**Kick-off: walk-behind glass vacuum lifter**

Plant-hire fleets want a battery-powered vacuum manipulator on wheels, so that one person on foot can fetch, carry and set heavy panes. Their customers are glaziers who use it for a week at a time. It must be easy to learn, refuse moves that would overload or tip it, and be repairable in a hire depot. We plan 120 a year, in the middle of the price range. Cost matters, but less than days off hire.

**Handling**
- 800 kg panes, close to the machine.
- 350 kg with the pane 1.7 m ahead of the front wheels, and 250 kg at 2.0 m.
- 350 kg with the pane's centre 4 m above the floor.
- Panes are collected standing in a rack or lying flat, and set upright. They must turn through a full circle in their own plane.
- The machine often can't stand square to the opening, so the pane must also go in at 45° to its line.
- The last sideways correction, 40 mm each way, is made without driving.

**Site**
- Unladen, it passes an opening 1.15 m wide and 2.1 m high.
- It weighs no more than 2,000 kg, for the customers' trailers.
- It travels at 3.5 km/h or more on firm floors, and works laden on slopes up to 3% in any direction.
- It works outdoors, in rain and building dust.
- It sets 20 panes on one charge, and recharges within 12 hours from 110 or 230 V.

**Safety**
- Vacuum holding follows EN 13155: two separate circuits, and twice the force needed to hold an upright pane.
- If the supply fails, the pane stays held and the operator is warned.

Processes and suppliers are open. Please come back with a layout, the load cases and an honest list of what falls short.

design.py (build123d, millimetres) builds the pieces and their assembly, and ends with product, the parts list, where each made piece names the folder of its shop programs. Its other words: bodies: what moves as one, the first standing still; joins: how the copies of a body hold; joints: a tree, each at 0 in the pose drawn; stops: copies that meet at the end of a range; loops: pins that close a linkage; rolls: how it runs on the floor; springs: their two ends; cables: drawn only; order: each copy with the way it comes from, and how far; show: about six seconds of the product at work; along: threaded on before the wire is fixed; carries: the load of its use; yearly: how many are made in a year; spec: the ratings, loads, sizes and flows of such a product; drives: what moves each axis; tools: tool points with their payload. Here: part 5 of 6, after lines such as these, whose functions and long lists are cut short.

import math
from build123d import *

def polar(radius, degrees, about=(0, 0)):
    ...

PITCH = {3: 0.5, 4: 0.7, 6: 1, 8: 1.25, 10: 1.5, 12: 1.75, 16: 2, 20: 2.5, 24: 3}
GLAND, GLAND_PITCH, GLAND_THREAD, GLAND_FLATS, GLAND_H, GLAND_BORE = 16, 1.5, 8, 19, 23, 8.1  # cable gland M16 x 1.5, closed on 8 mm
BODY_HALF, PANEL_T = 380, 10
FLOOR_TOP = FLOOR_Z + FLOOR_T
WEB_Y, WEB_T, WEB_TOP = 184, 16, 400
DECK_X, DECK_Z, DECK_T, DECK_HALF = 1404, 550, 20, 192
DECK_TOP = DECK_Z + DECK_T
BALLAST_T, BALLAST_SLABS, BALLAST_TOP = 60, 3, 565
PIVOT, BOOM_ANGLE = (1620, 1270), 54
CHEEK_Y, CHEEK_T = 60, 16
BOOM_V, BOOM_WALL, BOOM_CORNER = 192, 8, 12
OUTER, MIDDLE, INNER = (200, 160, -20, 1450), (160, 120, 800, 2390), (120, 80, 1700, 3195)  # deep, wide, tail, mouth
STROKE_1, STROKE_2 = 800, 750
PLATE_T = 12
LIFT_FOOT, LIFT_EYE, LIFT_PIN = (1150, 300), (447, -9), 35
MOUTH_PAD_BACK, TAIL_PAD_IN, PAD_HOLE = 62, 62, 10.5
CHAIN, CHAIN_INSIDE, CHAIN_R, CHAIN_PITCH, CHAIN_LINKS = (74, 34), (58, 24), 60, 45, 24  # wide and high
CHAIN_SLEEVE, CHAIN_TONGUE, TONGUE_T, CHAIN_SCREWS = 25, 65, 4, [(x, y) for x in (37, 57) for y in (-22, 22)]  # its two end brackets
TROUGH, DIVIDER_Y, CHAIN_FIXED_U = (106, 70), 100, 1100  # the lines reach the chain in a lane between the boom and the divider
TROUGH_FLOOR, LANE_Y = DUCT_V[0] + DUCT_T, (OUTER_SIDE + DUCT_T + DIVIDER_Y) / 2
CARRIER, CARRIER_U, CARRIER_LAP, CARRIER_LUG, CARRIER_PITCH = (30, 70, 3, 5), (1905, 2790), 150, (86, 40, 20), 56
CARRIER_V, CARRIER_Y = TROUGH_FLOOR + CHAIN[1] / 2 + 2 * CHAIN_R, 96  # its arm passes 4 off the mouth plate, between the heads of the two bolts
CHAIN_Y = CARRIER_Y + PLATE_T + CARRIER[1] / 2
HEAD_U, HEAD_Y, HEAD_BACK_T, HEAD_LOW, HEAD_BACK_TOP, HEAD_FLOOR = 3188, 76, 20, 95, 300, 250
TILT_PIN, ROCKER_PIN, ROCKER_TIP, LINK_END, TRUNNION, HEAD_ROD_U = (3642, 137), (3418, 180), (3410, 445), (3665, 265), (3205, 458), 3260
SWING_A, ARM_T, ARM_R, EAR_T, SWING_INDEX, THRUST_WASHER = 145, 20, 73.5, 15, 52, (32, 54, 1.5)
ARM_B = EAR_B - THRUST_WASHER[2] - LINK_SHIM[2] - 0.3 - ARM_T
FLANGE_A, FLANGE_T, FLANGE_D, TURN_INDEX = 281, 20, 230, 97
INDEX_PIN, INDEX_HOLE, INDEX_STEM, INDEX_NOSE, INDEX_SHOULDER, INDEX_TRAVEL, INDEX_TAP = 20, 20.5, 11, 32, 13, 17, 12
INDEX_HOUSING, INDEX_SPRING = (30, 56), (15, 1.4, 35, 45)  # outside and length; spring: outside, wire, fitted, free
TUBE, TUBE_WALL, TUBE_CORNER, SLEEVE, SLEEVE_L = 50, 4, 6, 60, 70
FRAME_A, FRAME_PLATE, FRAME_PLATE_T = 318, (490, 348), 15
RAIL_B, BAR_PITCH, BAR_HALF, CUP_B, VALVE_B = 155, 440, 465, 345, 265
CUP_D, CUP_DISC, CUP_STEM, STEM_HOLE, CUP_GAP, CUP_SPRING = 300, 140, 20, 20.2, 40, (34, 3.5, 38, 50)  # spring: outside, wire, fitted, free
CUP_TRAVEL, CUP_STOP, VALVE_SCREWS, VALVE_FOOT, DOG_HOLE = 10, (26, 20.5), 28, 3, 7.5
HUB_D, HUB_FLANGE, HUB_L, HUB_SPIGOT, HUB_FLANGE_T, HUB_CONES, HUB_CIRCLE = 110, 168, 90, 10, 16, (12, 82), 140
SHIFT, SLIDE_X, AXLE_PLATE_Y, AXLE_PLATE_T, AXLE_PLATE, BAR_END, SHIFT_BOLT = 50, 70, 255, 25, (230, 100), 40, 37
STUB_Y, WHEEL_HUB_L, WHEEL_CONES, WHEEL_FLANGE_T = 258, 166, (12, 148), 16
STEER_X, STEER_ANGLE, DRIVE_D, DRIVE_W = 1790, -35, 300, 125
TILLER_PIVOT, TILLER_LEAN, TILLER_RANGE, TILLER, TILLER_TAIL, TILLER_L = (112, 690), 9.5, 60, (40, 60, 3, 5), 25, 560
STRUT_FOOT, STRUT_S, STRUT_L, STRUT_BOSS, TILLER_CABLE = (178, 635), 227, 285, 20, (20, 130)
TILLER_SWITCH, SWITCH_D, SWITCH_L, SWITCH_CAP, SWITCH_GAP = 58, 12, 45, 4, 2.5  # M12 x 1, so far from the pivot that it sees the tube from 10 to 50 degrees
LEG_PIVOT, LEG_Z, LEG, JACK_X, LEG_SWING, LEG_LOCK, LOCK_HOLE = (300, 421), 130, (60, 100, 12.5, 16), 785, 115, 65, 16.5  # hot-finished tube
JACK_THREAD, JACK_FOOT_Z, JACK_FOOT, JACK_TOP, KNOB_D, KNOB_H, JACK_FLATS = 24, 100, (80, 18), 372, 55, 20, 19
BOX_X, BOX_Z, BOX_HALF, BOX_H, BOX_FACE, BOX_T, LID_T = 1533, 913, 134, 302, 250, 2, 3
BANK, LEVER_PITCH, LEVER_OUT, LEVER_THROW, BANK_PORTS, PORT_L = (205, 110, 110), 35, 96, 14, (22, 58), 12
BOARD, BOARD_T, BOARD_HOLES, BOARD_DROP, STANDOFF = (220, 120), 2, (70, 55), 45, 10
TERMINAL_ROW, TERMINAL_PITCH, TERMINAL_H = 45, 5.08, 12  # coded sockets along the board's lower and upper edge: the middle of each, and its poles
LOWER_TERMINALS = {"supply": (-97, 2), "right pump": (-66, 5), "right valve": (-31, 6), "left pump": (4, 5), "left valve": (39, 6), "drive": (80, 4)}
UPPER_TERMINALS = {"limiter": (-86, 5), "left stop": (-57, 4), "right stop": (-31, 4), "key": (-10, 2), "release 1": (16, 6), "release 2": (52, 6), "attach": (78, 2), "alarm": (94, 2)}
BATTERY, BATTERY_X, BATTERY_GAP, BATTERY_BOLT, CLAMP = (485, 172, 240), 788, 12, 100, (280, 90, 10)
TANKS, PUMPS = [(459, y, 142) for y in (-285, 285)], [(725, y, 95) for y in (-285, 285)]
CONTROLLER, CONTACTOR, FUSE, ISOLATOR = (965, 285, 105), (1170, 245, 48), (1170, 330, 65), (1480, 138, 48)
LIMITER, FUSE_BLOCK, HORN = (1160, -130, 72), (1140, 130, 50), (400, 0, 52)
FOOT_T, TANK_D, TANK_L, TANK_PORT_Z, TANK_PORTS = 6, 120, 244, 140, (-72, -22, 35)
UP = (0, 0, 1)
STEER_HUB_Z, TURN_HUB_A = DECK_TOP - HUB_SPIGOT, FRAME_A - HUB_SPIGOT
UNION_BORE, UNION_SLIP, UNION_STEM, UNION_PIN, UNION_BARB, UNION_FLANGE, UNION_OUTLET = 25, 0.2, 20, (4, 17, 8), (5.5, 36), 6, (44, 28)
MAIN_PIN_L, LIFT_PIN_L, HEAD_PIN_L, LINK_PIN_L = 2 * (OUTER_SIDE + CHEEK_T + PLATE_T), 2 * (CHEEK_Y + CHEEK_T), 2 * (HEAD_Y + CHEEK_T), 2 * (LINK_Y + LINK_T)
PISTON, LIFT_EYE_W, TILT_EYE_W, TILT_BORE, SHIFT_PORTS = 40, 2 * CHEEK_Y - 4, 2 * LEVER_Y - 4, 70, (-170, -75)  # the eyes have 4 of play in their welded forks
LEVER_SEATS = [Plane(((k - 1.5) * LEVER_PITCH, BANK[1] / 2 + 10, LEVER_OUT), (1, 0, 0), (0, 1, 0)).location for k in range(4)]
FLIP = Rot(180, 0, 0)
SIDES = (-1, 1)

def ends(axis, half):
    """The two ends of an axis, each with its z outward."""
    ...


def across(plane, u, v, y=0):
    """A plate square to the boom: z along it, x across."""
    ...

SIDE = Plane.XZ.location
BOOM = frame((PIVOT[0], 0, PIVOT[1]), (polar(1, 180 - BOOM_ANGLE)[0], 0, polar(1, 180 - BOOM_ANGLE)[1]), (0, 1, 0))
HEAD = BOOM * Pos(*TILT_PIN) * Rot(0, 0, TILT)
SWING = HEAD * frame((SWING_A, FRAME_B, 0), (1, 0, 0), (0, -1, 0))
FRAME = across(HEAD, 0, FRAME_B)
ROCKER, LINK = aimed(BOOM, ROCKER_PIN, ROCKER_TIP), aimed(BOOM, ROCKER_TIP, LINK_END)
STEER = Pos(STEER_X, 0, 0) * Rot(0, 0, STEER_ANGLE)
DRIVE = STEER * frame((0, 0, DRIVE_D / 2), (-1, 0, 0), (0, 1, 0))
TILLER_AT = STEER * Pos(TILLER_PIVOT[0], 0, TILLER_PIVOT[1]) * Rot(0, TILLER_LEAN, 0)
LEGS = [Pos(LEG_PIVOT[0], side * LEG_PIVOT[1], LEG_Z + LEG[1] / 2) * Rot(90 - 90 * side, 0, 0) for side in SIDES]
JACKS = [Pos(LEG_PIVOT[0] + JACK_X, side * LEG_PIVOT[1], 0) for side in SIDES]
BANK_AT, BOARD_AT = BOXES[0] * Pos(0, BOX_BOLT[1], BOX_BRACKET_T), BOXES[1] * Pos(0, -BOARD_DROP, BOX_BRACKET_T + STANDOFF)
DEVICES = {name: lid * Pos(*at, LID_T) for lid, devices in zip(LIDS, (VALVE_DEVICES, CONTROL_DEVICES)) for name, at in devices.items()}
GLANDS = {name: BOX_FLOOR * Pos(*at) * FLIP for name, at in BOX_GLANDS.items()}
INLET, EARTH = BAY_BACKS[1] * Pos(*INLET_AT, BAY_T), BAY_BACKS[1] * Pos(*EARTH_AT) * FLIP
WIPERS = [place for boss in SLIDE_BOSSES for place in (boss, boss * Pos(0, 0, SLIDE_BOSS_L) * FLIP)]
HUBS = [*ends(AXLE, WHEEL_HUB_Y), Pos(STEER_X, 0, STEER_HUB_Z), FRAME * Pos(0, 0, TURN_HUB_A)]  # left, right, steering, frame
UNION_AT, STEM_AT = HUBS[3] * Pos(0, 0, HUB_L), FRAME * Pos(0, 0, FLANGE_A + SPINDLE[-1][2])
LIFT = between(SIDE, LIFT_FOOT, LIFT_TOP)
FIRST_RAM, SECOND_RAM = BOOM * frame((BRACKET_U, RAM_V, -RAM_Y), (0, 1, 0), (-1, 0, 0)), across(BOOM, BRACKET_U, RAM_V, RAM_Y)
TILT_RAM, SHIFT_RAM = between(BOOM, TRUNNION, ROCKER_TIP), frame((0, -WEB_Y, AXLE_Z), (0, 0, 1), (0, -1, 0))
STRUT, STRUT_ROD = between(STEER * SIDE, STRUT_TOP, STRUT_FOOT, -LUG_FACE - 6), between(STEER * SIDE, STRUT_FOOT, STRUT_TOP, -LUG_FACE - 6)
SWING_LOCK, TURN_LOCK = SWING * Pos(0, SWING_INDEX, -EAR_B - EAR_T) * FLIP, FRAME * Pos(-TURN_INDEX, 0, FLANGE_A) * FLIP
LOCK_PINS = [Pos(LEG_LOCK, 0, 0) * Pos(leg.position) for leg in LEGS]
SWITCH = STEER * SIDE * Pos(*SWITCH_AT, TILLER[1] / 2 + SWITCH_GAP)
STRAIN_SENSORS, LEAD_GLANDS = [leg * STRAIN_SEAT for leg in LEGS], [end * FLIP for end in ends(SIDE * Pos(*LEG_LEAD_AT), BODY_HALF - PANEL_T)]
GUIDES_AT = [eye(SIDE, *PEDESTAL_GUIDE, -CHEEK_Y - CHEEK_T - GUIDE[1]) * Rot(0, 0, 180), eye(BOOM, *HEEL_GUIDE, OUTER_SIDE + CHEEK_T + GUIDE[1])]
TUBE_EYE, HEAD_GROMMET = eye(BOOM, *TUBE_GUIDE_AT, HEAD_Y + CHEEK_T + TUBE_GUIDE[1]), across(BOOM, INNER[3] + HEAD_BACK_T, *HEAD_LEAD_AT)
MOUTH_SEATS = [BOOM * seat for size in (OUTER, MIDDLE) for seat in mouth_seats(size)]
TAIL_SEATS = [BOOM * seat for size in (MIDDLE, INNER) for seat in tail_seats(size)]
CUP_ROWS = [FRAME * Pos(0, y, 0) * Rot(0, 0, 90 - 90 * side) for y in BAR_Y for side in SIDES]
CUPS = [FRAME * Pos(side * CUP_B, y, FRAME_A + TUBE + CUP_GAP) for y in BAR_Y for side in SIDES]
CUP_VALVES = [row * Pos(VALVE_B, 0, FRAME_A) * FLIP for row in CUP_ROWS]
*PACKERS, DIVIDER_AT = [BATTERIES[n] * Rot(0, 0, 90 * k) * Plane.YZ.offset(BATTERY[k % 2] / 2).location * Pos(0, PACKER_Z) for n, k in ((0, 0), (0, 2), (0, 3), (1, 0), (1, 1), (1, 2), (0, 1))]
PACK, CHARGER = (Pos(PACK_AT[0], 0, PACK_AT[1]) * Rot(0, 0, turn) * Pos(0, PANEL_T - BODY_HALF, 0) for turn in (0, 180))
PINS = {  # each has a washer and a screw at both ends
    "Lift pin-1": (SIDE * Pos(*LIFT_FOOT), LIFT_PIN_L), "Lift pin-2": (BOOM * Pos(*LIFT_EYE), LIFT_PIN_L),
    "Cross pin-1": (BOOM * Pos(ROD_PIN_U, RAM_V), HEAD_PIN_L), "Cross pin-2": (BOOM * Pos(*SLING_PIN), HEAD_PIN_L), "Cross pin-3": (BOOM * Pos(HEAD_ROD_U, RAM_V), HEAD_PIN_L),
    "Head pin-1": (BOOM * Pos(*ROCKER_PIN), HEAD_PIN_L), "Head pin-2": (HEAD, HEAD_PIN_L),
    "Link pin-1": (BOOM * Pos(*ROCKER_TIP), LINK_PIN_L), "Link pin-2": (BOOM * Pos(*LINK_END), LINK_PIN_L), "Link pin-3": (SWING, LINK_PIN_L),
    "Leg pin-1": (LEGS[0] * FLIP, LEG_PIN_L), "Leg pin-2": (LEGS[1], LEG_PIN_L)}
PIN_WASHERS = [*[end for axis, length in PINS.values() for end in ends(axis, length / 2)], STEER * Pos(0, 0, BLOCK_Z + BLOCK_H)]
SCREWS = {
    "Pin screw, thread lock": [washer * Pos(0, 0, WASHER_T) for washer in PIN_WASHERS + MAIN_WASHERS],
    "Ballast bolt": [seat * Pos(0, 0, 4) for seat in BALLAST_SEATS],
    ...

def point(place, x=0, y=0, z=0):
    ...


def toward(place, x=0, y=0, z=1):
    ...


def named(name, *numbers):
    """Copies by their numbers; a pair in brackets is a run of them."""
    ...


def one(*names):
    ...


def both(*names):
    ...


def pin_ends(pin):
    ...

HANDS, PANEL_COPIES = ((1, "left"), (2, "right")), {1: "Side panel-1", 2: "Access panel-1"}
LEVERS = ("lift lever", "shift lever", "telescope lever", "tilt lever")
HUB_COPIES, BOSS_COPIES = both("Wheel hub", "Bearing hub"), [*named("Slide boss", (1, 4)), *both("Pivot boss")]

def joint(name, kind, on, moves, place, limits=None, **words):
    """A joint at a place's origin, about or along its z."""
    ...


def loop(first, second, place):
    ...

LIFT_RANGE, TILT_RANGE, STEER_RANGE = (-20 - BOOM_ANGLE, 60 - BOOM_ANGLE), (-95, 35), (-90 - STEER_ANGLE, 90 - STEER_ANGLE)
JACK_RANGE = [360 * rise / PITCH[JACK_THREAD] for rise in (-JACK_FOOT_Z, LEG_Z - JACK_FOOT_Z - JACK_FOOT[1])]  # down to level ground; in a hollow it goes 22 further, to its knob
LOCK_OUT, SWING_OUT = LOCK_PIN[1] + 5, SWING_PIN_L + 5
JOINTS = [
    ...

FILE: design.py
    *[joint(f"{hand} wheel", "hinge", "front axle", f"{hand} wheel", HUBS[k - 1] * Pos(0, 0, WHEEL_HUB_L / 2)) for k, hand in HANDS],
    joint("steering", "hinge", "chassis", "fork", HUBS[2] * Pos(0, 0, HUB_L / 2), STEER_RANGE, holds_by="hand"),
    joint("travel", "hinge", "fork", "drive wheel", DRIVE),
    joint("tiller", "hinge", "fork", "tiller", TILLER_AT * SIDE * FLIP, (0, TILLER_RANGE), holds_by="hand"),  # pulled down against the gas spring
    joint("gas spring foot", "hinge", "fork", "gas spring rod", STRUT_ROD * SIDE),
    joint("gas spring", "slide", "gas spring rod", "gas spring tube", STRUT_ROD * Pos(0, 0, 140), holds_by=one("Gas spring tube", "Gas spring rod")),  # its gas pushes it out, until the tiller stands at its stop
    *[each_joint for k, hand in HANDS for each_joint in (
        joint(f"{hand} lock pin", "slide", "chassis", f"{hand} lock pin", LOCK_PINS[k - 1], (0, LOCK_OUT), comes_out=True),
        joint(f"{hand} leg", "hinge", "chassis", f"{hand} leg", LEGS[k - 1], (0, LEG_SWING), after={f"{hand} lock pin": LOCK_OUT}, holds_by=[f"Lock pin-{k}", f"Leg root-{k}"]),
        joint(f"{hand} jack", "screw", f"{hand} leg", f"{hand} jack", JACKS[k - 1] * Pos(0, 0, LEG_Z + LEG[1] / 2), JACK_RANGE, pitch=PITCH[JACK_THREAD]))],
    *[joint(name, "hinge", "chassis", name, BANK_AT * seat * Rot(0, 90, 0), (-LEVER_THROW, LEVER_THROW), holds_by=["Valve bank-1", f"Valve lever-{k}"])  # springs in the bank centre them
      for k, (name, seat) in enumerate(zip(LEVERS, LEVER_SEATS), 1)],
    joint("boom lift", "hinge", "chassis", "outer boom", BOOM, LIFT_RANGE),
    joint("lift foot", "hinge", "chassis", "lift barrel", SIDE * Pos(*LIFT_FOOT)),
    joint("lift cylinder", "slide", "lift barrel", "lift rod", LIFT * Pos(0, 0, 700)),
    joint("first telescope", "slide", "outer boom", "middle boom", across(BOOM, OUTER[3] - MOUTH_PAD_BACK, BOOM_V), (-STROKE_1, 0)),
    joint("second telescope", "slide", "middle boom", "inner boom", across(BOOM, MIDDLE[3] - MOUTH_PAD_BACK, BOOM_V), (-STROKE_2, 0)),
    joint("head tilt", "hinge", "inner boom", "yoke", HEAD, TILT_RANGE),
    joint("rocker", "hinge", "inner boom", "rocker", ROCKER),
    joint("link", "hinge", "rocker", "link", LINK),
    joint("trunnion", "hinge", "inner boom", "tilt barrel", BOOM * Pos(*TRUNNION)),
    joint("tilt cylinder", "slide", "tilt barrel", "tilt rod", TILT_RAM),
    joint("swing lock", "slide", "yoke", "swing lock", SWING_LOCK, (0, SWING_OUT), comes_out=True),
    joint("head swing", "hinge", "yoke", "arm", SWING, (-90, 90), after={"swing lock": SWING_OUT}, holds_by=["Swing lock pin-1", "Arm plate-1"]),
    joint("turn lock", "slide", "arm", "turn lock", TURN_LOCK, (0, INDEX_TRAVEL)),

    joint("frame rotation", "hinge", "arm", "cup frame", HUBS[3] * Pos(0, 0, HUB_L / 2), after={"turn lock": INDEX_TRAVEL}, holds_by=["Index bolt-1", "Frame plate-1"]),
    *[joint(f"cup {k}", "slide", "cup frame", f"cup {k}", cup * Pos(0, 0, -CUP_GAP - TUBE / 2), (-CUP_TRAVEL, 0)) for k, cup in enumerate(CUPS, 1)]]

LOOPS = [loop("lift rod", "outer boom", BOOM * Pos(*LIFT_EYE)), loop("link", "yoke", BOOM * Pos(*LINK_END)), loop("tilt rod", "link", LINK), loop("gas spring tube", "tiller", STRUT * SIDE)]

CUP_TUBES = [*named("Crossbar", 1, 1), *named("Cup arm", (1, 4)), *named("Crossbar", 2, 2)]
STOPS = [{"joint": name, "at": at, "between": list(copies)} for name, at, *copies in (
    ("steering", STEER_RANGE[0], "Fork crown-1", "Steering stop-2"), ("steering", STEER_RANGE[1], "Fork crown-1", "Steering stop-1"),
    *[("side shift", side * SHIFT, "Shift rod-1", "Shift barrel-1") for side in SIDES], ("tiller", 0, "Tiller tube-1", "Stop pin-1"), ("tiller", TILLER_RANGE, "Tiller tube-1", "Stop pin-2"),
    *[(f"{ram} telescope", at, f"{ram.title()} telescope rod-1", f"{ram.title()} telescope barrel-1") for ram, stroke in (("first", STROKE_1), ("second", STROKE_2)) for at in (-stroke, 0)],
    ("head swing", -90, "Arm plate-1", "Yoke base-1"), ("head swing", 90, "Arm plate-1", "Yoke base-1"),
    *[stop for k, hand in HANDS for stop in ((f"{hand} leg", 0, f"Jack block-{k}", PANEL_COPIES[k]), (f"{hand} leg", LEG_SWING, f"Leg root-{k}", f"Leg stop-{k}"))],
    ("turn lock", 0, "Index knob-1", "Index housing-1"), ("turn lock", INDEX_TRAVEL, "Index bolt-1", "Index housing-1"),
    *[stop for k, tube in enumerate(CUP_TUBES, 1) for stop in ((f"cup {k}", 0, f"Cup stem-{k}", tube), (f"cup {k}", -CUP_TRAVEL, f"Cup disc-{k}", f"Cup stop-{k}"))])]

SPRINGS = [{"copy": "Index spring-1", "from": ["turn lock", point(TURN_LOCK, z=INDEX_SHOULDER)], "to": ["arm", point(TURN_LOCK, z=INDEX_SHOULDER + INDEX_SPRING[2])]},
           *[{"copy": f"Cup spring-{k}", "from": ["cup frame", point(cup, z=-CUP_SPRING[2])], "to": [f"cup {k}", point(cup)]} for k, cup in enumerate(CUPS, 1)]]

# The cylinders are rated at 160 bar and peak at the relief's 190; the pump gives 6 l/min. The drive wheel: 5.2 N m x 30 x 0.9, and 13 N m at the controller's 150 A.
# Lift and tilt are given where they carry most: the lift's lever is 447 with the boom level and 294 at its top, the tilt's 140 in mid range and 78 at its lower end
# The speeds are those at full lever. The stroke stops of each spool set them, out / in, in l/min: lift 5.9 / 4.0, shift 0.75 / 0.46, telescope 3.8 / 2.3, tilt 2.8 / 2.2.
# The bank's compensator returns the rest of the oil at 12 bar over the load's pressure, not over the relief: telescoping takes about 70 bar and 47 A, and a full stroke out and in warms the oil by 3.5 K.
# Both telescope cylinders hang on one spool, and run one after the other: the first, with its larger piston, goes out first. Each is listed by itself
# The cylinders' brake is a holding valve, and the side shift's its shut spool
DRIVES = [{"joint": name, "by": one(*by), "rated": rated, "peak": peak, "speed": speed, "brake": True} for name, by, rated, peak, speed in (
    ("travel", ("Drive motor", "Drive wheel"), 140, 350, 425),
    ("side shift", ("Shift barrel", "Shift rod"), 12000, 14500, 10),
    ("boom lift", ("Lift barrel", "Lift rod"), 36000, 42500, 2.5),
    ("first telescope", ("First telescope barrel", "First telescope rod"), 31000, 37000, 32),
    ("second telescope", ("Second telescope barrel", "Second telescope rod"), 20000, 23800, 50),
    ("head tilt", ("Tilt barrel", "Tilt rod"), 6800, 8100, 5))]


# ---- Order of assembly

ABOVE, BELOW, AHEAD, BEHIND, LEFT, RIGHT = [0, 0, 1], [0, 0, -1], [-1, 0, 0], [1, 0, 0], [0, -1, 0], [0, 1, 0]
OUTSIDE = {1: LEFT, 2: RIGHT}
ALONG, BACK, OVER, UNDER = (toward(BOOM, x, y, 0) for x, y in ((1, 0), (-1, 0), (0, 1), (0, -1)))
FACE, REAR = toward(FRAME), toward(FRAME * FLIP)


def put(copies, way=None, travel=100):
    return {"put": [copies] if isinstance(copies, str) else copies, **({"from": way, "travel": travel} if way else {})}


def led(copies, *moves):
    return {"put": copies, "path": [[round(c * far, 3) for c in way] for way, far in moves]}


def group(name, way, travel, *steps):
    return [{"group": name, "steps": list(steps)}, put("@" + name, way, travel)]


def sides(name, travel=100, first=1):
    return [put(f"{name}-{first + k - 1}", OUTSIDE[k], travel) for k in OUTSIDE]


def screwed(name, *numbers, travel=30):
    """One step for all of these screws that go in the same way."""
    steps = {}
    for copy in named(name, *(numbers or [(1, len(SCREWS[name]))])):
        way = toward(SCREWS[name][int(copy.rsplit("-", 1)[1]) - 1])
        steps.setdefault(tuple(way), put([], way, travel))["put"].append(copy)
    return list(steps.values())


def capped(pin):
    return [*[put(f"Pin washer-{k}", toward(PIN_WASHERS[k - 1]), 10) for k in pin_ends(pin)], *screwed("Pin screw, thread lock", pin_ends(pin))]


def pinned(*names):
    return [step for pin in names for step in (put(pin, toward(PINS[pin][0]), PINS[pin][1] + 10), *capped(pin))]


def hub_steps(k):
    out, back = toward(HUBS[k - 1]), toward(HUBS[k - 1] * FLIP)
    return [put(HUB_COPIES[k - 1]), put([f"Bearing cup-{2 * k - 1}", f"Bearing cone-{2 * k - 1}"], back, 40), put(f"Shaft seal-{k}", back, 20),
            put([f"Bearing cup-{2 * k}", f"Bearing cone-{2 * k}"], out, 50)]


def wheel_steps(k):
    out, six = OUTSIDE[k], (6 * k - 5, 6 * k)
    return [*group(f"axle end {k}", out, 60, put(f"Axle plate-{k}"), put(f"Stub axle-{k}", out, 30)), put(named("Bar washer", k, k + 2), out, 10), *screwed("Bar bolt, thread lock", k, k + 2, travel=45),
            *group(f"hub {k}", out, 220, *hub_steps(k), *screwed("Wheel stud, thread lock", six)), put(f"Bearing nut-{k}", out, 30), put(f"Hub cap-{k}", out, 20),
            put([f"Tyre-{2 * k - 1}", f"Rim-{2 * k - 1}"], out, 240), put(named("Wheel spacer", six), out, 140), put([f"Tyre-{2 * k}", f"Rim-{2 * k}"], out, 120), *screwed("Wheel nut", six)]


def leg_steps(k):
    knob_side = toward(SCREWS["Knob screw, thread lock"][k - 1])
    return [*group(f"leg {k}", BEHIND, 140, put(f"Leg root-{k}"), put(f"Leg tube-{k}", BEHIND, 20), put(f"Jack block-{k}", BEHIND, 20), put(f"Jack spindle-{k}", BELOW, 260), put(f"Jack knob-{k}", ABOVE, 30), put(f"Knob screw, thread lock-{k}", knob_side, 20),
                   put(f"Strain sensor-{k}", toward(STRAIN_SENSORS[k - 1]), 10), *screwed("Sensor screw", 2 * k + 1, 2 * k + 2)),
            put(named("Leg shim", 2 * k - 1, 2 * k), OUTSIDE[k]), *pinned(f"Leg pin-{k}"), put(f"Lock pin-{k}", ABOVE, LOCK_OUT),
            put(f"Position switch-{k}", ABOVE, 20), put(f"Switch nut-{k + 1}", ABOVE, 20), put(f"Lead gland-{k}", toward(LEAD_GLANDS[k - 1]), 15)]


def battery_steps(k):
    return [put(f"Battery-{k}"), *[put(f"Battery packer-{n + 1}", toward(PACKERS[n]), 10) for n in range(3 * k - 3, 3 * k)]]


def tail_pads(first):
    return [*[put(copy, toward(TAIL_SEATS[k - 1]), 20) for k in range(first, first + 4) for copy in (f"Pad shim-{k + 8}", f"Tail pad-{k}")],
            *screwed("Tail pad screw, thread lock", (2 * first - 1, 2 * first + 6))]


def mouth_pads(k):
    return [*[led([f"{name}-{n}"], (ALONG, 130), (toward(MOUTH_SEATS[n - 1]), 200)) for n in range(4 * k - 3, 4 * k + 1) for name in ("Pad shim", "Mouth pad")],
            *[put(named("Collar washer", 2 * n - 1, 2 * n), toward(MOUTH_SEATS[n - 1]), 10) for n in range(4 * k - 3, 4 * k + 1)],
            *screwed("Collar bolt, thread lock", (8 * k - 7, 8 * k), travel=35)]


def lock_steps():
    """Spring and bolt go in through the index hole."""
    return [put("Index spring-1", FACE, 170), put("Index bolt-1", FACE, 170), put("Index knob-1", REAR, 15)]


def wiper_steps():
    """The inner wipers go in from between the webs."""
    return [put(f"Bar wiper-{k}", toward(wiper * FLIP), 15) for k, wiper in enumerate(WIPERS, 1)]


STEER_LEFT, STEER_RIGHT, TILLER_UP = toward(STEER, 0, -1, 0), toward(STEER, 0, 1, 0), toward(TILLER_AT)
FRAME_SIDES = [toward(FRAME, side, 0, 0) for side in SIDES]
ORDER = [
    # The chassis weldment and its bushes
    put("Floor-1"), put(both("Chassis web"), ABOVE), put("Nose plate-1", AHEAD), put("Rear bulkhead-1", ABOVE, 400), put("Deck-1", ABOVE), put(both("Pedestal cheek"), ABOVE, 420),
    put("Pedestal web-1", AHEAD), put("Pedestal web-2", BEHIND), *sides("Bay front", 200), *sides("Bay back", 200), *sides("Leg rib", 200), put("Cross rib-1", ABOVE, 250), put("Leg tie-1", BELOW),
    *[put(PANEL_COPIES[k], OUTSIDE[k]) for k in OUTSIDE], *sides("Slide boss", 70), *sides("Slide boss", 70, 3), *sides("Pivot boss", 50),
    *[put(named("Leg bracket", 2 * k - 1, 2 * k), OUTSIDE[k]) for k in OUTSIDE], put(both("Leg stop"), ABOVE, 170), put(both("Battery stop"), ABOVE, 400), put(both("Steering stop"), BELOW, 30), put("Hose guide-1", RIGHT),
    *[step for first in (1, 3, 5) for step in sides("Pivot bush", 60, first)], *wiper_steps(), put("Bulkhead grommet-1", AHEAD, 25), put("Guide grommet-1", toward(GUIDES_AT[0]), 20),
    # Ballast, before any weight of the boom
    *[step for k in range(BALLAST_SLABS) for step in sides("Ballast slab", 200, 2 * k + 1)], *[put(named("Ballast washer", k, k + 2), OUTSIDE[k], 10) for k in OUTSIDE],
    *screwed("Ballast bolt", travel=230), *screwed("Ballast nut"),
    # Front axle and wheels
    led(one("Shift barrel", "Shift rod"), (RIGHT, 100), (ABOVE, 300)), led(["Shift screw, thread lock-1"], (RIGHT, 200), (ABOVE, 300)), led(["Shift screw, thread lock-2"], (RIGHT, 30), (ABOVE, 300)), put(both("Slide bar"), LEFT, 500), *wheel_steps(1), *wheel_steps(2),
    # Steering, drive and tiller
    *group("steering hub", ABOVE, 40, *hub_steps(3)), *screwed("Hub bolt, thread lock", (1, 6), travel=35),
    *group("fork", BELOW, 220, put("Fork crown-1"), put("Kingpin-1", ABOVE, 30), put(both("Fork leg"), BELOW), put(one("Drive motor", "Drive wheel"), BELOW, 220),
           put(both("Drive shim"), toward(STEER, 1, 0, 0), 190), *screwed("Drive bolt, thread lock", travel=40)),
    put("Bearing nut-3", ABOVE, 80), put("Kingpin key-1", toward(STEER, 1, 0, 0), 20),
    *group("tiller mount", ABOVE, 60, put("Tiller block-1"), put("Kingpin cap-1", BELOW, 20), put("Tiller lug-1", STEER_LEFT), put("Tiller lug-2", STEER_RIGHT), put(both("Stop pin"), STEER_LEFT)),
    put("Pin washer-25", ABOVE, 10), *screwed("Pin screw, thread lock", 25),
    *group("tiller", TILLER_UP, 140, put("Tiller tube-1"), put("Tiller sleeve-1", STEER_LEFT), put("Strut boss-1", STEER_RIGHT), put("Tiller grommet-1", toward(TILLER_AT, -1, 0, 0), 15),
           put([*one("Tiller head", "Belly switch"), *both("Throttle")], TILLER_UP), *screwed("Head screw")),
    put("Tiller pivot-1", STEER_LEFT, 120), put("Tiller nut-1", STEER_RIGHT, 25), put(one("Gas spring tube", "Gas spring rod"), STEER_RIGHT), *screwed("Strut stud"),
    put("Tiller switch-1", STEER_LEFT, 20), put("Switch nut-1", STEER_LEFT, 40),
    *leg_steps(1), *leg_steps(2),
    # Lift cylinder and the units under the hood
    put(one("Lift barrel", "Lift rod"), toward(LIFT), 150), put("Lift pin-1", RIGHT, 470), *capped("Lift pin-1"), put("Panel plug-1", RIGHT, 20), put(both("Pressure sensor"), RIGHT, 15),
    *group("left battery", ABOVE, 600, *battery_steps(1), put("Battery divider-1", RIGHT, 10)), *group("right battery", ABOVE, 600, *battery_steps(2)),
    put([*both("Vacuum tank", "Vacuum pump"), *one("Traction controller", "Main contactor", "Main fuse", "Fuse block", "Load limiter", "Horn")], ABOVE, 600), put("Isolator-1", ABOVE),
    *screwed("Unit screw, thread lock", travel=600),
    *screwed("Battery rod", travel=280), put("Battery clamp-1", ABOVE), *screwed("Battery nut"), put(both("Vacuum switch", "Check valve", "Release valve"), ABOVE, 20),
    put(both("Vacuum filter"), BEHIND, 20), put(both("Warning switch"), RIGHT, 12),
    put(one("Power pack", "Charger"), ABOVE, 600), *screwed("Panel screw"),
    put("Mains inlet-1", toward(INLET), 50), put("Panel nut-10", toward(EARTH), 50), put("Earth lug-1", toward(EARTH), 10), *screwed("Earth screw"),
    # Valve box and control box
    *group("valve box", LEFT, 200, put("Box bracket-1"), put("Valve lid-1", ABOVE), put(["Emergency stop button-1", *both("Vacuum gauge")], ABOVE, 50), put(named("Panel nut", (1, 3)), BELOW, 50)),
    led(["Valve bank-1", *named("Valve lever", (1, 4))], (BELOW, 135), (LEFT, 200)), *screwed("Bank bolt", travel=140),
    *group("control box", RIGHT, 200, put("Box bracket-2"), put("Control lid-1", ABOVE), put("Box floor-1", BELOW), put("Box seal-1", ABOVE, 20), put("Box seal-2", BELOW, 20), put(named("Cable gland", (1, 8)), BELOW, 15),
           put(["Emergency stop button-2", *one("Key switch", "Attach button", "Vacuum alarm"), *both("Release button")], ABOVE, 50),
           put(named("Panel nut", (4, 9)), BELOW, 50), put(named("Standoff", (1, 8)), RIGHT, 10), put("Relay board-1", RIGHT, 20), *screwed("Board screw")), *screwed("Bracket bolt"),
    # The boom, nested on the bench
    *group("boom", toward(LIFT), 200,
           put("Outer tube-1"), put("Tail plate-1", BACK), *sides("Heel cheek"), *sides("Heel ring"), *sides("Telescope lug"), put(one("Lug pad", "Mouth strap"), UNDER), put("Mouth strap-2", OVER),
           put(both("Lift lug"), UNDER), *sides("Mouth plate"), put("Hose duct-1", LEFT), *group("trough", RIGHT, 100, put("Chain trough-1"), put("Trough divider-1", OVER)),
           put("Hose guide-2", RIGHT), put("Guide grommet-2", toward(GUIDES_AT[1]), 20),
           *group("middle boom", ALONG, 700, put("Middle tube-1"), put("Collar strap-1", UNDER), put("Collar strap-2", OVER), put("Cylinder bracket-1", OVER), *sides("Collar plate"), *tail_pads(1),
                  *group("inner boom", ALONG, 850, put("Inner tube-1"), put("Wire lug-1", BACK), put("Head back-1", ALONG), put("Head floor-1", ALONG), *sides("Trunnion plate"), *sides("Head cheek"),
                         put(one("Tube guide", "Carrier lug"), RIGHT), put("Tube grommet-1", toward(TUBE_EYE), 20), put("Head grommet-1", BACK, 30), *sides("Trunnion bush", 20), *tail_pads(5)), *mouth_pads(2)),
           *mouth_pads(1), put("Boom sensor-1", BACK), *screwed("Sensor screw", 1, 2), put("Chain fixed end-1", OVER), *screwed("Chain screw, thread lock", (1, 4)),
           *group("carrier", RIGHT, 100, put("Carrier tube-1"), put("Carrier arm-1", LEFT), put("Chain moving end-1", OVER), *screwed("Chain screw, thread lock", (5, 8))), *screwed("Carrier screw, thread lock"),
           led(one("Second telescope barrel", "Second telescope rod"), (BACK, 920), (OVER, 300)), led(["Nose nut-1"], (ALONG, 920), (OVER, 300)), put("Rod eye-1", ALONG, 40),
           led(one("First telescope barrel", "First telescope rod"), (BACK, 55), (OVER, 300)), put("Barrel nut-1", ALONG, 35), *pinned("Cross pin-1", "Cross pin-2", "Cross pin-3")),
    put(both("Main shim"), UNDER, 130), put("Main pin-1", LEFT, MAIN_PIN_L + 10), *sides("Main washer", 10), *screwed("Pin screw, thread lock", 26, 27), *pinned("Lift pin-2"),
    # Head and cup frame
    *group("rocker", ALONG, 450, put("Link boss-1"), *sides("Rocker plate"), *sides("Boss bush", 40), *sides("Lever bush", 30)), put(both("Boss shim"), ALONG, 450), *pinned("Head pin-1"),
    put(one("Tilt barrel", "Tilt rod"), OVER, 150), *sides("Trunnion sleeve", 30), *screwed("Trunnion bolt, thread lock", travel=45),
    *group("yoke", ALONG, 150, put("Link boss-2"), *sides("Yoke plate"), put("Yoke base-1", FACE), put(both("Yoke ear"), FACE),
           *sides("Boss bush", 40, 3), *sides("Lever bush", 30, 3), put("Position switch-3", REAR, 20), put("Switch nut-4", REAR, 20)), put(named("Boss shim", 3, 4), UNDER, 100), *pinned("Head pin-2"),
    *group("link", OVER, 150, put("Link tie-1"), *sides("Curved link")), put(named("Link shim", (3, 6)), OVER), *pinned("Link pin-1", "Link pin-2"),
    *group("arm", FACE, 140, put("Index flange-1"), put("Spindle-1", FACE, 30), put(both("Arm plate"), REAR), put("Swing flag-1", REAR, 20), put("Index housing-1", REAR, 20),
           *[put(f"Lever bush-{k}", toward(end), 30) for k, end in zip((5, 6), ends(SWING, ARM_B))]),
    put(both("Thrust washer"), LEFT, 120), put(both("Link shim"), LEFT, 120), *pinned("Link pin-3"), put("Swing lock pin-1", toward(SWING_LOCK), SWING_OUT),
    *group("cup frame", FACE, 130,
           put("Frame plate-1"), put(both("Rail"), FACE), put(named("Cross member", (1, 4)), FACE), put([*named("Cup arm", (1, 4)), *named("Bar sleeve", (1, 4))], FACE), put(named("Weld nut", (1, 4)), REAR, 20),
           put(both("Crossbar"), FRAME_SIDES[0], 680), *screwed("Clamp screw"), *group("frame hub", FACE, 40, *hub_steps(4)), *screwed("Hub bolt, thread lock", (7, 12), travel=35),
           put(named("Cup valve", (1, 8)), REAR, 20), *screwed("Valve screw"), *screwed("Cup stem", travel=120), put(named("Cup stop", (1, 8)), FACE, 70), put(named("Cup spring", (1, 8)), FACE, 70),
           *[put([f"Suction cup-{k}", f"Cup disc-{k}"], FACE, 30) for k in range(1, 9)]),
    put("Bearing nut-4", FACE, 30), put(one("Rotary union stem", "Rotary union housing"), FACE, 60), *screwed("Union screw", travel=45), *lock_steps(),
    # The covers and the hood go on last
    *sides("Box cover", 200), *screwed("Box screw"),
    {"group": "hood", "steps": [put("Hood crown-1"), put("Left shoulder-1", LEFT), put("Right shoulder-1", RIGHT), put(both("Hood skirt", "Nose side"), BELOW),
                                put("Beacon-1", ABOVE, 25), put("Beacon nut-1", BELOW, 25)]},
    led(["@hood"], (ABOVE, 40), (AHEAD, 1550)), *screwed("Hood screw")]


# Rails: two 12 V 150 Ah batteries in series give 24 V. Plus runs through the 300 A fuse and one pole of the isolator to the main contactor, on 50 mm2.
#   Behind the contactor: the traction controller (150 A) and the power pack (2 kW, 120 A, by its start solenoid).
#   The fuse block stands beside the battery, ahead of the main fuse: 30 A for the charger (20 A, on 4 mm2), and 15 A for the relay board (on 2.5 mm2, through the isolator's other pole).
#   Mains: a three-core lead from the inlet to the charger, and an earth wire of its own from the inlet to the chassis. While it charges, the charger's interlock holds the drive off.
#   On the board: 5 A for each vacuum circuit, live without the key and at an emergency stop; 7.5 A for the controls; a 9 V lithium cell for the vacuum alarm alone.
# Stop: a button on each box, each with two contacts, and no relay. One chain, behind the key, feeds the controller's key input, the limiter and the vacuum buttons; the other carries
#   the contactor's coil. Either stops drive and pump, and lets the spring brake fall in. Nothing starts again until throttles and levers have been let go.
# Traction controller: two 16 mm2 leads to the drive motor; one cable to its brake (1 A) and Hall encoder; one to the tiller's throttles, belly switch, horn button and tiller switch;
#   one each to the contactor's coil, the horn and the limiter. It drives only with the tiller 10 to 50 degrees down and in a direction that the limiter releases; at 1 km/h, unless the limiter
#   reports the boom drawn in and low, 400 kg at most and less than 2 degrees of slope.
# Load limiter: it reads its own tilt; both pressures of the lift cylinder, the boom's length and angle, and the strain of each leg; the eight lever switches, the two vacuum warnings, the switches
#   of both legs and of the swing, the pack's thermal switch and the direction of travel. A broken lead reads as leg folded, jack up, head swung or pack hot. It starts the pack (1.2 A) and
#   shuts the dump valve (0.8 A) only while every lever that is off centre asks for an allowed move, so no lever frees another. From 90% of the chart it works the beacon.
#   At 105% it stops boom up, telescope out, both ways of the tilt, side shift and travel, so an overweight or stuck pane stays on its rack. Drawing in stays free, and lowering while drawn in or under 5 degrees.
#   It stops the same moves, and works the beacon, if the head is swung or a jack let off where the chart wants the stabilisers. While either jack bears, it locks side shift and travel.
#   It ends the lift 1 degree short of the cylinder's gland, and lifts no pane without vacuum in both circuits, nor a new one while the pack is hot.
# Vacuum: K1 and K2 feed the pumps (2 A each) on a call from the switches on the tanks. The warning switches, on the cups' side, hold K3 and K4 in. A relay that drops, by lost vacuum, a blown fuse,
#   a broken lead or a dead supply, sounds the alarm from the cell while its valve stands at "attach"; so the alarm is tried at each pick, until the cups hold.
#   Each impulse valve has its own release wire, through its own contact in both buttons, and needs the key. The attach button is fed through their break contacts: a stuck button stops the next pick.
# To the head: both vacuum tubes, both tilt hoses and the swing switch's lead cross the boom's hinge by its axis, 430 long between two eyes that come 365 apart at most. The energy chain takes up
#   the telescope's 1550; its links snap open, so a line is seen and renewed from outside. From the eye on the head to the spindle the tubes hang in a loop of 580, of which tilt and swing take 420 at most.
# The telescope's hoses hang free from behind the valve box to the duct, 1040 long for 780 at most, and from the duct to their cylinders, 820 long for 650.

WORLD = Location()
HOSE, LEAD_WIRE, MULTICORE, CORD, VACUUM, SENSOR_LEAD, WRAP = 13, 12, 8, 6, 8, 4, 28  # diameters; the hose is SAE 100 R17, 6 bore, 210 bar, and bends to a radius of 40
BLACK, RED, EARTH_WIRE, CLEAR_TUBE, SENSOR_PUR = "black rubber", "red plastic", "green-yellow plastic", "#dfe3e0 plastic", "#f4b40c plastic"
# The lines to the head, from the boom outward: the swing switch's lead, two vacuum tubes, two tilt hoses. Each has its diameter and its place in the eyes.
HEAD_LINES, LINE_SPREAD, LINE_RISE = [(SENSOR_LEAD, -11, 0), (VACUUM, -4, -4.5), (VACUUM, -4, 4.5), (HOSE, 7, -7), (HOSE, 7, 7)], 1.2, 53
OUT, IN = (1, 0, 0), (-1, 0, 0)


def cable(d, finish, *runs):
    """Runs of (body, place, points). A fourth item in a point is the cable's heading there; without it, it heads between its neighbours."""
    stations = [(body, Vector(point(place, *p[:3])), p[3:] and toward(place, *p[3])) for body, place, *points in runs for p in points]
    legs = [(b[1] - a[1]).normalized() for a, b in zip(stations, stations[1:])]
    headings = [Vector(given) if given else before + after for (_, _, given), before, after in zip(stations, legs[:1] + legs, legs + legs[-1:])]
    return {"d": d, "finish": finish, "through": [[body, list(at), [round(c, 3) for c in way.normalized()]] for (body, at, _), way in zip(stations, headings)]}


def fixed(*points):
    return ("chassis", WORLD, *points)


def from_bank(spool, k):
    """Down from a port of the valve bank, and out of the box."""
    x, y, z = point(BANK_AT, (spool - 2.5) * LEVER_PITCH, -BANK[1] / 2 - PORT_L, BANK_PORTS[k])
    return (x, y, z, BELOW), (x, y, BOX_Z - BOX_H / 2, BELOW)


def terminal(name):
    row, (x, _) = (-1, LOWER_TERMINALS[name]) if name in LOWER_TERMINALS else (1, UPPER_TERMINALS[name])
    return point(BOARD_AT, x, row * TERMINAL_ROW, BOARD_T + TERMINAL_H)


def from_board(name):
    """From a socket down through its gland."""
    return (*terminal(name), RIGHT), *[(*point(GLANDS[name], z=z), BELOW) for z in (-GLAND_THREAD, GLAND_H)]


def forward(lane):
    """On from a gland under the hood, in one of six lanes."""
    wide, high = 148 + 12 * (lane % 3), 690 - 12 * (lane // 3)
    return (1400, wide, high, AHEAD), (1200, wide, high - 40)


def studs(unit, count, length, high):
    """The tops of a unit's terminals, from the rear."""
    return [(unit[0] + length * ((count - 1) / 2 - k) / count, unit[1], FLOOR_TOP + high + 14) for k in range(count)]


def to_bay(side, lane):
    """On from the lanes to the left or right bay, ahead of the lift cylinder."""
    return [(1020 - 12 * lane, 60, 600), (900 - 12 * lane, -200, 540)] if side < 0 else [(900 - 12 * lane, 220, 540)]


def round_heel(y, out):
    """Up behind the pedestal's box, and round the heel to the duct."""
    return fixed((1630, y, 690 - out), (1700 + out, y, 800), (1700 + out, y, 960, ABOVE)), ("outer boom", BOOM, (-205 - out, 120, y), (-120, 262 + out, y), (20, 305 + out, y), (228, 262 + out, y))


def tank_port(side, k, high):
    return (TANKS[0][0] + TANK_PORTS[k], side * TANKS[1][1], FLOOR_TOP + TANK_PORT_Z + high)


def hoses():
    for k, s in enumerate(SIDES):
        y = point(BANK_AT, z=BANK_PORTS[k])[1]
        yield cable(HOSE, BLACK, fixed(*from_bank(0, k), (1350, y, 660), (1200 - 40 * k, -150 - 10 * k, 560), (1165 - 50 * k, -250, 500, LEFT)))
        yield cable(HOSE, BLACK, fixed(*from_bank(1, k), (1380, y, 660), (1220, y, 540)), ("lift barrel", LIFT, (66, 30, 110 + 40 * k, (0, -1, 0))))
        port = SHIFT_RAM * Rot(0, 0, -50) * Pos(40, 0, SHIFT_PORTS[k])
        yield cable(HOSE, BLACK, fixed(*from_bank(2, k), (1400, y, 630), (1150, y - 25, 600), (950, y - 35, 470), (520, y - 35, 440), (220, port.position.Y, 350)), ("chassis", port, (0, 0, 0, (-1, 0, 0))))
        # Telescope: the two cylinders share a spool
        ram, other, near, far = ((FIRST_RAM, SECOND_RAM, (40, 0, 901), (35, 0, -101)), (SECOND_RAM, FIRST_RAM, (35, 0, -861), (40, 0, 101)))[k]
        chassis, heel = round_heel(-110, 14 * k)
        yield cable(HOSE, BLACK, fixed(*from_bank(3, k)), chassis, heel,
                    ("outer boom", BOOM, (440, 130 + 20 * k, -100), (700, 100 + 20 * k, -100), (880, 150 + 14 * k, -98), (900, 290, -104), (960 - 14 * k, 470 + 10 * k, -70)),
                    ("middle boom", ram, (*near, (0, 0, s))))
        yield cable(HOSE, BLACK, ("middle boom", ram, (*near[:2], near[2] + 22 * s, (0, 0, s))), ("middle boom", BOOM, (2000 + 30 * k, 425 + 18 * k, 0)), ("middle boom", other, (*far, (0, 0, -s))))
        # Tilt: across behind the pedestal, up the right side
        yield cable(HOSE, BLACK, fixed(*from_bank(4, k), (1630 + 15 * k, -60, 660), (1650 + 15 * k, 60, 660)), *up_the_boom(3 + k),
                    ("inner boom", BOOM, (2895, 285, 112 + 14 * k), *(((3030, 420, 84), (3090, 560, 60)), ((2995, 420, 96), (2985, 560, 45)))[k]),
                    ("tilt barrel", TILT_RAM, ((59, 0, -55, (-0.8, -0.4, 0.45)), (59, 0, -350, (-0.75, 0, -0.65)))[k]))
    chassis, heel = round_heel(-110, 7)
    yield cable(WRAP, "black plastic", fixed(*chassis[3:]), heel)  # spiral wrap on the telescope's two hoses


def round_chain(y):
    """From the chain's fixed end round its bend to its moving end."""
    moving, low = CARRIER_U[0] - CHAIN_SLEEVE, CARRIER_V - 2 * CHAIN_R
    bend = (CHAIN_FIXED_U + moving + math.pi * CHAIN_R - CHAIN_LINKS * CHAIN_PITCH) / 2
    return (("outer boom", BOOM, (CHAIN_FIXED_U, low, y, IN)), ("middle boom", BOOM, (bend, low, y, IN), (bend - CHAIN_R, low + CHAIN_R, y, (0, 1, 0)), (bend, CARRIER_V, y, OUT)),
            ("inner boom", BOOM, (moving, CARRIER_V, y, OUT)))


def chain_links():
    for side in SIDES:
        yield cable(CHAIN[1], "black plastic", *round_chain(CHAIN_Y + side * (CHAIN[0] - CHAIN[1]) / 2))


def stacked(line):
    """How far a line's middle lies from the edge of the row of lines."""
    return sum(d for d, *_ in HEAD_LINES[:line]) + HEAD_LINES[line][0] / 2


def up_the_boom(line):
    """Through the pedestal's eye, past the end of the main pin, through the heel's eye, along the lane, back into the chain, and through the carrier."""
    (d, n, w), high, low = HEAD_LINES[line], stacked(line), CARRIER_V - 2 * CHAIN_R
    y, risen, turn = CHAIN_Y + LINE_SPREAD * (high - sum(d for d, *_ in HEAD_LINES) / 2), TROUGH_FLOOR + LINE_RISE + high, CHAIN_FIXED_U + CHAIN_SLEEVE + 15
    back = (turn + math.hypot(risen - low, y - LANE_Y) / 2, (risen + low) / 2, (y + LANE_Y) / 2, (0, low - risen, y - LANE_Y))
    return (fixed(*[(1705 + n, GUIDES_AT[0].position.Y + w, z, ABOVE) for z in (775, 1025)]), ("chassis", GUIDES_AT[0], (n, w, PANEL_T / 2, UP)), fixed((PIVOT[0] - 45 + n, 180 + w, PIVOT[1], ABOVE)),
            ("outer boom", GUIDES_AT[1], (n, w, PANEL_T / 2, UP)),
            ("outer boom", BOOM, (230, 232 + high, 110 + high / 2), (330 + 4 * high, 224 + d / 2, LANE_Y + 1), (560 + 2 * high, 85 + 1.5 * high, LANE_Y), (800, TROUGH_FLOOR + 1 + high, LANE_Y, OUT),
             (turn, risen, LANE_Y, OUT), back, (turn, low, y, IN)),
            *round_chain(y), ("inner boom", BOOM, (CARRIER_U[1], CARRIER_V, y, OUT)))


def on_arm(line):
    """The lead and the vacuum tubes are tied along the top of the carrier's arm, the outermost lowest."""
    return [(u, CARRIER_V + stacked(2) + VACUUM / 2 + 1 - stacked(line), CARRIER_Y + PLATE_T / 2, OUT) for u in (CARRIER_U[1] + 110, HEAD_U - 60)]

def vacuum_tubes():
    for k, (side, hand) in enumerate(zip(SIDES, ("left", "right"))):
        (x, y, z), high = tank_port(side, 2, 44), 10 * k
        yield cable(VACUUM, CLEAR_TUBE, fixed((PUMPS[0][0] - 86, y, FLOOR_TOP + 95, AHEAD), (592, y + side * 34, 284), (560, y + side * 58, 400), (465, y + side * 30, 425), (*tank_port(side, 1, 52), BELOW)))
        arm = on_arm(1 + k)
        yield cable(VACUUM, CLEAR_TUBE, fixed((x + 76, y, z, BEHIND), (700, side * 255, 450), *to_bay(side, 3)[::-1], (1200, 105, 660 + high), (1410, 105, 690 + high), (1620, 105, 690 + high)), *up_the_boom(1 + k),
                    ("inner boom", BOOM, *arm, (3440, arm[0][1] + 6, HEAD_Y + CHEEK_T + 5, OUT)), ("inner boom", TUBE_EYE, (-4.5 * side, 0, PANEL_T / 2, UP)),
                    ("yoke", HEAD, (85, -100 - 4.5 * side, 114)),
                    ("arm", SWING, (116 + 4.5 * side, 125, 12), (99 + 4.5 * side, 44 - 4.5 * side, 0, (0, -1, 0)), (FLANGE_A - SWING_A, UNION_BARB[0] * side, 0, OUT)),
                    ("arm", STEM_AT, (0, UNION_BARB[0] * side, -UNION_BARB[1], UP)))
        gauge, across_to = point(DEVICES[f"{hand} gauge"], 0, -9, -22), [(900, -215, 540)] if side < 0 else [(850, 215, 540), (960, -60, 610)]
        yield cable(CORD, CLEAR_TUBE, fixed((x + 40, y, z + 13, ABOVE), (660, side * 250, 480), *across_to, (1200, -178, 690 + high), (1380, -178, 700 + high), (gauge[0] + 30 * k, -215, 800, ABOVE),
                                            *([(gauge[0], -204, 990, ABOVE), (gauge[0], gauge[1] - 18, gauge[2], RIGHT)] if k else [(*point(DEVICES["left gauge"], 0, 0, -28), ABOVE)])))
    for k, (row, valve, cup) in enumerate(zip(CUP_ROWS, CUP_VALVES, CUPS), 1):
        b, y = ((FRAME.inverse() * valve).position.X > 0) * 2 - 1, (FRAME.inverse() * row).position.Y
        t, outer, a = math.copysign(1, y), abs(y) > BAR_PITCH, FRAME_A - 14
        outlet = polar(1, 67.5 if outer else 22.5)
        way = [(80, 220, 385), (175, 400, 380), (203, 540, 320), (194, 612, a)] if outer else [(150, 55, 398), (203, 100, 355), (194, 172, a)]
        yield cable(VACUUM, CLEAR_TUBE, ("cup frame", FRAME, (b * UNION_OUTLET[0] * outlet[0], t * UNION_OUTLET[0] * outlet[1], TURN_HUB_A + HUB_L + UNION_OUTLET[1], (b * outlet[0], t * outlet[1], 0)),
                                         *[(b * p[0], t * p[1], p[2]) for p in way], (b * (VALVE_B - 24), y, a, (b, 0, 0))))
        yield cable(VACUUM, CLEAR_TUBE, ("cup frame", FRAME, (b * (VALVE_B + 24), y, a, (b, 0, 0)), (b * (CUP_B - 12), y + 36, a + 16)), (f"cup {k}", cup, (0, 48, -4, UP)))


def power_leads():
    top, rear, front, y = FLOOR_TOP + BATTERY[2] + 12, BATTERY_X + BATTERY[0] / 2 - 35, BATTERY_X - BATTERY[0] / 2 + 35, (BATTERY[1] + BATTERY_GAP) / 2
    plus, minus = (rear, y, top), (rear, -y, top)
    fuse, contactor, branch = studs(FUSE, 2, 104, 34), studs(CONTACTOR, 2, 66, 95), studs(FUSE_BLOCK, 3, 75, 30)  # the fuse block's: 15 A, 30 A, in
    isolator, second = [(ISOLATOR[0] - 34, ISOLATOR[1] + 17 * s, DECK_TOP + 28) for s in SIDES], [(ISOLATOR[0] + 17 * s, ISOLATOR[1] + 34, DECK_TOP + 28) for s in SIDES]
    yield cable(LEAD_WIRE, BLACK, fixed((front, -y, top, ABOVE), (front, 0, 490), (front, y, top, BELOW)))
    yield cable(LEAD_WIRE, RED, fixed((*plus, ABOVE), (1030, 170, 480), (1110, 280, 370), (*fuse[1], BELOW)))
    yield cable(LEAD_WIRE, RED, fixed((*fuse[0], ABOVE), (1215, 280, 380), (1250, 225, 570), (1330, 165, 600), (*isolator[1], BEHIND)))
    yield cable(LEAD_WIRE, RED, fixed((*isolator[0], AHEAD), (1300, 130, 600), (1205, 195, 550), (*contactor[0], BELOW)))
    yield cable(LEAD_WIRE, RED, fixed((*contactor[1], ABOVE), (1095, 265, 330), (*CONTROLLER_STUDS[0], BELOW)))
    yield cable(LEAD_WIRE, RED, fixed((*contactor[1], ABOVE), (1090, 200, 480), (1030, 0, 580), (990, -200, 680), (*SOLENOID, (0.6, -0.6, -0.5))))
    yield cable(LEAD_WIRE, BLACK, fixed((*minus, ABOVE), (960, 40, 500), (980, 240, 440), (*CONTROLLER_STUDS[1], BELOW)))
    yield cable(LEAD_WIRE, BLACK, fixed((*minus, ABOVE), (1080, -150, 620), (*point(PACK, 0, 129, 190), LEFT)))
    yield cable(MULTICORE, RED, fixed((*plus, ABOVE), (1055, 112, 460), (*branch[2], BELOW)))
    yield cable(CORD, RED, fixed((*branch[0], ABOVE), (1215, 160, 500), (1330, 182, 620), (1430, 210, 610), (*second[0], LEFT)))
    yield cable(MULTICORE, RED, fixed(*from_board("supply"), (1590, 200, 640), (1530, 215, 605), (*second[1], LEFT)))  # plus and minus; the minus core goes on to the controller
    yield cable(CORD, BLACK, fixed((*second[1], RIGHT), (1460, 220, 630), (1340, 170, 640), (1150, 190, 600), (1030, 240, 500), (*CONTROLLER_STUDS[1], BELOW)))
    for finish, z, *way in ((RED, -50, (975, 300, 440), (1060, 210, 450), (1135, 150, 400), (*branch[1], BELOW)), (BLACK, -20, (960, 320, 390), (*CONTROLLER_STUDS[1], BELOW)),
                            (BLACK, 20, (915, 320, 410), (*CONTROLLER_STUDS[4], BELOW))):  # the charger's plus, minus and interlock
        yield cable(CORD, finish, fixed((*point(CHARGER, 115, 25, z), AHEAD), *way))
    inlet = (*point(INLET, z=-45), toward(EARTH))
    yield cable(8, BLACK, fixed(inlet, (1262, 295, 645), (1242, 315, 595), (1286, 340, 538), (*point(CHARGER, -115, 25, 10), AHEAD)))
    yield cable(3, EARTH_WIRE, fixed(inlet, point(EARTH, -25, 0, 62), (*point(EARTH, 6, 0, 1), toward(EARTH, 0, 0, -1))))


def drive_cables():
    plug, grommet = (*CONTROLLER_STUDS[4], ABOVE), (-TILLER[0] / 2 + 1.5, 0, TILLER_CABLE[1])
    for k, d in enumerate((10, 10, 8)):
        dy, dz = polar(9, 120 * k)
        yield cable(d, BLACK, fixed((*CONTROLLER_STUDS[2 + k], ABOVE), (980 - 20 * k, 225, 440 + 15 * k), (1150, 130 + dy, 470 + dz), (DECK_X + WEB_T / 2, 130 + dy, 436 + dz, BEHIND), (1560, 90 + dy, 330 + dz)),
                    ("fork", STEER, (-80, 135, 440 + dz), (15 * (k - 1), 150, 390), (15 * (k - 1), 185, DRIVE_D / 2 + 93, BELOW)))
    yield cable(MULTICORE, BLACK, fixed(plug, (930, 230, 520), (1200, 118, 635), (1410, 92, 660), (1600, 130, 640), (1700, 200, 720)),
                ("tiller", TILLER_AT, (-90, 30, 100), (grommet[0], 2, grommet[2], (0.88, 0, 0.48)), (6, 2, 175, UP), (0, 2, TILLER_L - 60, UP)))
    yield cable(4, BLACK, ("fork", SWITCH, (0, 0, SWITCH_L, UP), (-40, 30, SWITCH_L + 30)),
                ("tiller", TILLER_AT, (-70, -40, 108), (grommet[0], -4.2, grommet[2], (0.88, 0, 0.48)), (6, -5, 175, UP), (0, -5, TILLER_L - 60, UP)))
    yield cable(CORD, BLACK, fixed(plug, (990, 235, 300), (CONTACTOR[0] - 33, CONTACTOR[1], FLOOR_TOP + 60, BEHIND)))
    yield cable(CORD, BLACK, fixed(plug, (840, 235, 440), (600, 140, 455), (440, 30, 380), (*HORN[:2], FLOOR_TOP + 40, BELOW)))
    yield cable(MULTICORE, BLACK, fixed(*from_board("drive"), *forward(0), (950, 245, 520), (*CONTROLLER_STUDS[4], BELOW)))
